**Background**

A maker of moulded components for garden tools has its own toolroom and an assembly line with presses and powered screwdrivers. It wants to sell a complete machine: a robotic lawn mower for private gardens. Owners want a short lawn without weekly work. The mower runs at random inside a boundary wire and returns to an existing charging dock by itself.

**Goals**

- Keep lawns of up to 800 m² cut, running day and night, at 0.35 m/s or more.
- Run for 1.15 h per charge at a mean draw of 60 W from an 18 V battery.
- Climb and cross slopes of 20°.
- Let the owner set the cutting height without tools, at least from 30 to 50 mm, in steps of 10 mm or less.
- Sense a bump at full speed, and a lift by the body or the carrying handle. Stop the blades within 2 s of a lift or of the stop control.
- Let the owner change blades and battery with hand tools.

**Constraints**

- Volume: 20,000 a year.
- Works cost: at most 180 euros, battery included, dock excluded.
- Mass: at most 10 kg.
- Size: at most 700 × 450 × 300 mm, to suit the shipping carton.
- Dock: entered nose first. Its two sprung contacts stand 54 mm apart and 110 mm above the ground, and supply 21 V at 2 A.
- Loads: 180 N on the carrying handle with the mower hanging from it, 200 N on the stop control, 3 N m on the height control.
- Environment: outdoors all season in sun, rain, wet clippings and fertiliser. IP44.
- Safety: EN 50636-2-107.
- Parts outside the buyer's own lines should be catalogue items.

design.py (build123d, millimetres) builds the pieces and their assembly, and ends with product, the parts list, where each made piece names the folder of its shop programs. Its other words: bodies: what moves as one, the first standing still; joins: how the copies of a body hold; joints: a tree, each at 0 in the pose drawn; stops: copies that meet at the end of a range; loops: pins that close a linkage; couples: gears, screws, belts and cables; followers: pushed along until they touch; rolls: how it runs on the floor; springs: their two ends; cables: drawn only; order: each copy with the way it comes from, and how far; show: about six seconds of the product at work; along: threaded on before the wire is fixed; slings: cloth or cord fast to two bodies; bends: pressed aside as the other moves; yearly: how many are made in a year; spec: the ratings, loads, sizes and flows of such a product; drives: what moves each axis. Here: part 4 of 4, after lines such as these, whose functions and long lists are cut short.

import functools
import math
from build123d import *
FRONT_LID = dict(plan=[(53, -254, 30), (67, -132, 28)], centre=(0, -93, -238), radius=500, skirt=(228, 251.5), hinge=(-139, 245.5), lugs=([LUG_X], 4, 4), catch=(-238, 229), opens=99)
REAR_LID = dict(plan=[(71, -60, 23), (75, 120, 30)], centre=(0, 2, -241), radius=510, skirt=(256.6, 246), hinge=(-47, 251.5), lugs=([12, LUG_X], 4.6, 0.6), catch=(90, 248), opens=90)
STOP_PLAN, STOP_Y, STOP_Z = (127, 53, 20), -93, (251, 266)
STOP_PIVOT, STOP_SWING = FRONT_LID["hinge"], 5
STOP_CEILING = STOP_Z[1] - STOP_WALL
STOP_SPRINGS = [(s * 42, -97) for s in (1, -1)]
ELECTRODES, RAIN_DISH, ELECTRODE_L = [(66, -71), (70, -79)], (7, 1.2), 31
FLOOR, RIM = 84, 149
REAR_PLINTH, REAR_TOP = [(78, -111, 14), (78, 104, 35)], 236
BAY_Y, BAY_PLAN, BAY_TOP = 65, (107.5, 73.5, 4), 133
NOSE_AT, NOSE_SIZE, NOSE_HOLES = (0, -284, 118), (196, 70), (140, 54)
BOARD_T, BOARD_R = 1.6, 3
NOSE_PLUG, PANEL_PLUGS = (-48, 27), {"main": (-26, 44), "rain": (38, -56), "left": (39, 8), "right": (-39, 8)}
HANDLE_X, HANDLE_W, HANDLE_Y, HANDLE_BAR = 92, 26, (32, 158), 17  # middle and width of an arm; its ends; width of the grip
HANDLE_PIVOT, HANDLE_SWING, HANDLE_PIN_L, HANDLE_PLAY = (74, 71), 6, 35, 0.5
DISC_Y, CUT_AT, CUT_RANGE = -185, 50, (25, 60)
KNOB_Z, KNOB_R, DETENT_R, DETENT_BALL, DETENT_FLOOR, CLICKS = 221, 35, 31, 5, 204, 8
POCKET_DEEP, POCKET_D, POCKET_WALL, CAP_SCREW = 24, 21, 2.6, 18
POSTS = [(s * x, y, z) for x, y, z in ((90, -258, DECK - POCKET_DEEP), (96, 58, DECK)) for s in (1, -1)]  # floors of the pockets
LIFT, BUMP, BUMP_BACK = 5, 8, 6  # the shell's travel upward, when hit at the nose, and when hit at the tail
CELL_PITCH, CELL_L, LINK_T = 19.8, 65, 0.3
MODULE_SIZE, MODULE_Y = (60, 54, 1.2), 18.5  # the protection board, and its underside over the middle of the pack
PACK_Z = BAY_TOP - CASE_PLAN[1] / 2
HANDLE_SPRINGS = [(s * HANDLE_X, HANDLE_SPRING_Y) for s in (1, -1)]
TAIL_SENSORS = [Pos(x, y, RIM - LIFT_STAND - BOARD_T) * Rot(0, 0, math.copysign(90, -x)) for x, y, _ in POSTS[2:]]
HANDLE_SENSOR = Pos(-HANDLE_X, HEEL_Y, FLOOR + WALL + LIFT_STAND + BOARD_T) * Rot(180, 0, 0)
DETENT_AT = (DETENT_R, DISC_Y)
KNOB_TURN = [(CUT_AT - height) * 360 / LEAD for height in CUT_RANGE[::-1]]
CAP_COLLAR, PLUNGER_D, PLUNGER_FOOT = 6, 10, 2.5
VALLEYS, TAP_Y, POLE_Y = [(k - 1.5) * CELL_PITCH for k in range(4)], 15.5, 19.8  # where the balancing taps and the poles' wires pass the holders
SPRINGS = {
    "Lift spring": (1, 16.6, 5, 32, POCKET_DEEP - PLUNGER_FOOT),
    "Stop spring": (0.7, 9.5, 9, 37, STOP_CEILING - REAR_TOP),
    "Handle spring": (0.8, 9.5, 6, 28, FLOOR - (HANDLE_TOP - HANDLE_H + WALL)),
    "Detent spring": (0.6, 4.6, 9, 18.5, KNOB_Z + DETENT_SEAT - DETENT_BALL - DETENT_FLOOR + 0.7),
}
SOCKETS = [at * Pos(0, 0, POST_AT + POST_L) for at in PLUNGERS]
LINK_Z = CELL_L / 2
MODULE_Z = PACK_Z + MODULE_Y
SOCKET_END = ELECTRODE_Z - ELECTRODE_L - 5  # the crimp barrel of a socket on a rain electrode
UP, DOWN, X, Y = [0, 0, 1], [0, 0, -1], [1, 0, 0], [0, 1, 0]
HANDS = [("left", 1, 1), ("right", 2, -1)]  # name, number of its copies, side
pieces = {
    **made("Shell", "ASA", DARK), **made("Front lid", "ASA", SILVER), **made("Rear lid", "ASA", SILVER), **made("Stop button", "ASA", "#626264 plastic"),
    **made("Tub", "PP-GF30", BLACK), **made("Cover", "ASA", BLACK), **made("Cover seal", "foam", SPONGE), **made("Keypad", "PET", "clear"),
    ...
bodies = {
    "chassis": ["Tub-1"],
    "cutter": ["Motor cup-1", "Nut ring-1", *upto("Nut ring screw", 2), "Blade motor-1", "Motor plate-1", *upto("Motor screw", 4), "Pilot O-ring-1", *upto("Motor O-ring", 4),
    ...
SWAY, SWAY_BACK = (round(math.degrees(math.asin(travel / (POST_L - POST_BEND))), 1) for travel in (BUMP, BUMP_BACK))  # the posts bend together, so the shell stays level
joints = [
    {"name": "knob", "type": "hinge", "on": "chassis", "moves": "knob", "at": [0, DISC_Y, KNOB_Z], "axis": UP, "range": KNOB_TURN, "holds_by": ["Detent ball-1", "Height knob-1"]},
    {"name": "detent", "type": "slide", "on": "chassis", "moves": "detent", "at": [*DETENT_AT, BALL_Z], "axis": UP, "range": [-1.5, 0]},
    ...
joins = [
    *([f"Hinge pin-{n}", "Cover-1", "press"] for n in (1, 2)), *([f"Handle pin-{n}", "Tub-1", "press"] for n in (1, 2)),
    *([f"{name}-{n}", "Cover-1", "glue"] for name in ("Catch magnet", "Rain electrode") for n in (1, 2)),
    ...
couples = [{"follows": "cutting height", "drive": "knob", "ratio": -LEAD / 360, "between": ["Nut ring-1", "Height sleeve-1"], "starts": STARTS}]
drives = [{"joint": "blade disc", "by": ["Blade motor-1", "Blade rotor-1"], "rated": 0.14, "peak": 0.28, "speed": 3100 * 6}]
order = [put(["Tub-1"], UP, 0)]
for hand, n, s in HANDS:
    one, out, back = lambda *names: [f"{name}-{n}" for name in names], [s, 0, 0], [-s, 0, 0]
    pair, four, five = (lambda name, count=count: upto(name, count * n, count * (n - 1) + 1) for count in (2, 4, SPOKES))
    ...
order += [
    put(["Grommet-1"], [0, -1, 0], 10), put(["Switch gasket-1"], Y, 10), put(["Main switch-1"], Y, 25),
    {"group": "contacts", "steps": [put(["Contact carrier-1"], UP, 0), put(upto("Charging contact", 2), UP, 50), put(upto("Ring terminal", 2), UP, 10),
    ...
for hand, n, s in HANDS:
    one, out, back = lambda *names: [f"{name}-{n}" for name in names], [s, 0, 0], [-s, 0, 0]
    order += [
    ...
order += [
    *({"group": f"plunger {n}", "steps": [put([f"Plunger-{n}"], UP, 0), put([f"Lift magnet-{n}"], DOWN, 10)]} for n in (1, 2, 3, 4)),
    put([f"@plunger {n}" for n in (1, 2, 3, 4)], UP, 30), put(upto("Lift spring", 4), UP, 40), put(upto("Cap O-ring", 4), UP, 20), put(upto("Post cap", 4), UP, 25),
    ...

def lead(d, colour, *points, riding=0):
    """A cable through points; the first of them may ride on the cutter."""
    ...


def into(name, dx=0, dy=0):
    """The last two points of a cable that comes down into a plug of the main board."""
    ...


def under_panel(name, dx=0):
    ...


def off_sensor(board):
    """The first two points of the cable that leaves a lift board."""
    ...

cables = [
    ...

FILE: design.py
    lead(4, "grey", *((NOSE_AT[0] + NOSE_PLUG[0], NOSE_AT[1] + NOSE_PLUG[1], NOSE_AT[2] + BOARD_T + rise) for rise in (0, 10)), (-57, -242, 142), (-70, -190, 139),
         (-66, -105, 141), (-64, -78, 168), (-66, -12, 175), *into("boundary")),
    # The panel's cable has 120 mm of slack, to lift the cover and reach its plug
    lead(4.6, "grey", *under_panel("main")[::-1], (-36, 40, 200), (-56, 64, 199), (-46, 88, 195), (-24, 88, 185), (-15, 66, 179), (-16, 43, 175), *into("panel")),
    *(lead(1.2, "white", (x, y, SOCKET_END), (x, y, 212), (52, (y - 72) / 2, 203), *under_panel("rain", dx)) for (x, y), dx in zip(ELECTRODES, (1, -1))),
    *(lead(3.4, "grey", *off_sensor(board), (s * 82, 58, 121), (s * 73, 58, 130), (s * 71, 57, 160), (s * 66, 42, 190), (s * 46, 2, 200), *under_panel(hand))
      for (hand, _, s), board in zip(HANDS, TAIL_SENSORS)),
    lead(3.4, "grey", *off_sensor(HANDLE_SENSOR), (-80, 48, 122), (-66, 48, 148), (-65, 41, 168), (-66, 29, 171), *into("handle")),
    # Inside the battery: its two poles and the four balancing taps
    *(lead(1.8, colour, (s * 27, BAY_Y, MODULE_Z + MODULE_SIZE[2] + 0.6), (s * 34, BAY_Y - s * 4, PACK_Z + POLE_Y + 0.6),
           *((s * 2 * CELL_PITCH, BAY_Y - s * reach, PACK_Z + POLE_Y) for reach in (18, LINK_Z))) for s, colour in ((1, "red"), (-1, "black"))),
    *(lead(0.8, "white", (x, BAY_Y + end * 12, MODULE_Z), *((x, BAY_Y + end * reach, PACK_Z + TAP_Y - drop) for reach, drop in ((19, 0), (28, 0.6), (LINK_Z, 1.3))))
      for x, end in zip(VALLEYS, (-1, 1, -1, 1))),
]

product = {
    "name": "Robotic lawn mower",
    "yearly": 20000,
    "pieces": pieces,
    "bodies": bodies,
    "joins": joins,
    "joints": joints,
    "couples": couples,
    "drives": drives,
    "stops": [
        {"joint": "cutting height", "at": CUT_RANGE[0] - CUT_AT, "between": ["Motor cup-1", "Guide drum-1"]},
        {"joint": "cutting height", "at": CUT_RANGE[1] - CUT_AT, "between": ["Nut ring-1", "Height sleeve-1"]},
        *({"joint": "stop button", "at": at, "between": ["Stop button-1", "Cover-1"]} for at in (0, STOP_SWING)),
        *({"joint": "handle", "at": at, "between": ["Handle-1", "Tub-1"]} for at in (0, HANDLE_SWING)),
        {"joint": "shell lift", "at": 0, "between": ["Plunger-1", "Cover-1"]}, {"joint": "shell lift", "at": LIFT, "between": ["Plunger-1", "Post cap-1"]},
        {"joint": "shell bump", "at": -SWAY_BACK, "between": ["Shell-1", "Cover-1"]},
        *({"joint": name.lower(), "at": at, "between": [f"{name}-1", "Cover-1"]} for name, lid in (("Front lid", FRONT_LID), ("Rear lid", REAR_LID)) for at in (0, lid["opens"])),
    ],
    "bends": [["Nose buffer-1", "Shell-1"]],
    "followers": [{"joint": "detent", "between": ["Detent ball-1", "Height knob-1"], "toward": 1}],
    "springs": [
        *({"copy": f"Lift spring-{k + 1}", "from": ["plungers", [x, y, z + PLUNGER_FOOT]], "to": ["chassis", [x, y, z + POCKET_DEEP]]} for k, (x, y, z) in enumerate(POSTS)),
        *({"copy": f"Stop spring-{k + 1}", "from": ["chassis", [x, y, REAR_TOP]], "to": ["stop button", [x, y, STOP_CEILING]]} for k, (x, y) in enumerate(STOP_SPRINGS)),
        *({"copy": f"Handle spring-{k + 1}", "from": ["handle", [x, y, FLOOR - SPRINGS["Handle spring"][4]]], "to": ["chassis", [x, y, FLOOR]]} for k, (x, y) in enumerate(HANDLE_SPRINGS)),
        {"copy": "Detent spring-1", "from": ["chassis", [*DETENT_AT, DETENT_FLOOR]], "to": ["detent", [*DETENT_AT, DETENT_FLOOR + SPRINGS["Detent spring"][4]]]},
    ],
    "loops": [{"between": ["shell", f"post {n}"], "type": "ball", "at": list(at.position), "axis": X} for n, at in enumerate(SOCKETS[1:], 2)],
    "slings": [["Bellows-1", "chassis", "cutter"], *([f"Post boot-{n}", "chassis", f"post {n}"] for n in (1, 2, 3, 4))],
    "rolls": {"along": [0, -1, 0], "wheels": [["left wheel", "Tread-1"], ["right wheel", "Tread-2"], ["left roller", "Roller half-1", "Roller half-2"],
                                              ["right roller", "Roller half-3", "Roller half-4"]]},
    "cables": cables,
    "order": order,
    "show": [
        {"move": {"front lid": 90, "rear lid": 90}, "seconds": 0.8}, {"move": {"knob": KNOB_TURN[1]}, "seconds": 0.8},
        {"move": {"front lid": 0, "rear lid": 0, "left caster": 180, "right caster": -180}, "seconds": 0.8},
        {"move": {"roll": 900, "blade disc": 3600}, "seconds": 2.5, "steady": True}, {"move": {"shell bump": SWAY}, "seconds": 0.3},
        {"move": {"shell bump": 0, "roll": 700, "blade disc": 4680}, "seconds": 0.8},
        {"move": {"stop button": STOP_SWING}, "seconds": 0.3}, {"move": {"stop button": 0}, "seconds": 0.3},
    ],
    "spec": {"grams": 9000, "size": [392, 599, 269], "volts": 18, "watts": 60, "run_hours": 1.15, "ip": 44,
             "loads": [{"on": "Handle-1", "newtons": 180, "way": Y, "at": [0, HANDLE_Y[1] - HANDLE_BAR / 2, HANDLE_PIVOT[1]]},
                       {"on": "Stop button-1", "newtons": 200, "way": DOWN, "at": [0, STOP_Y, STOP_Z[1]]}, {"joint": "knob", "newton_metres": 3}]},
}
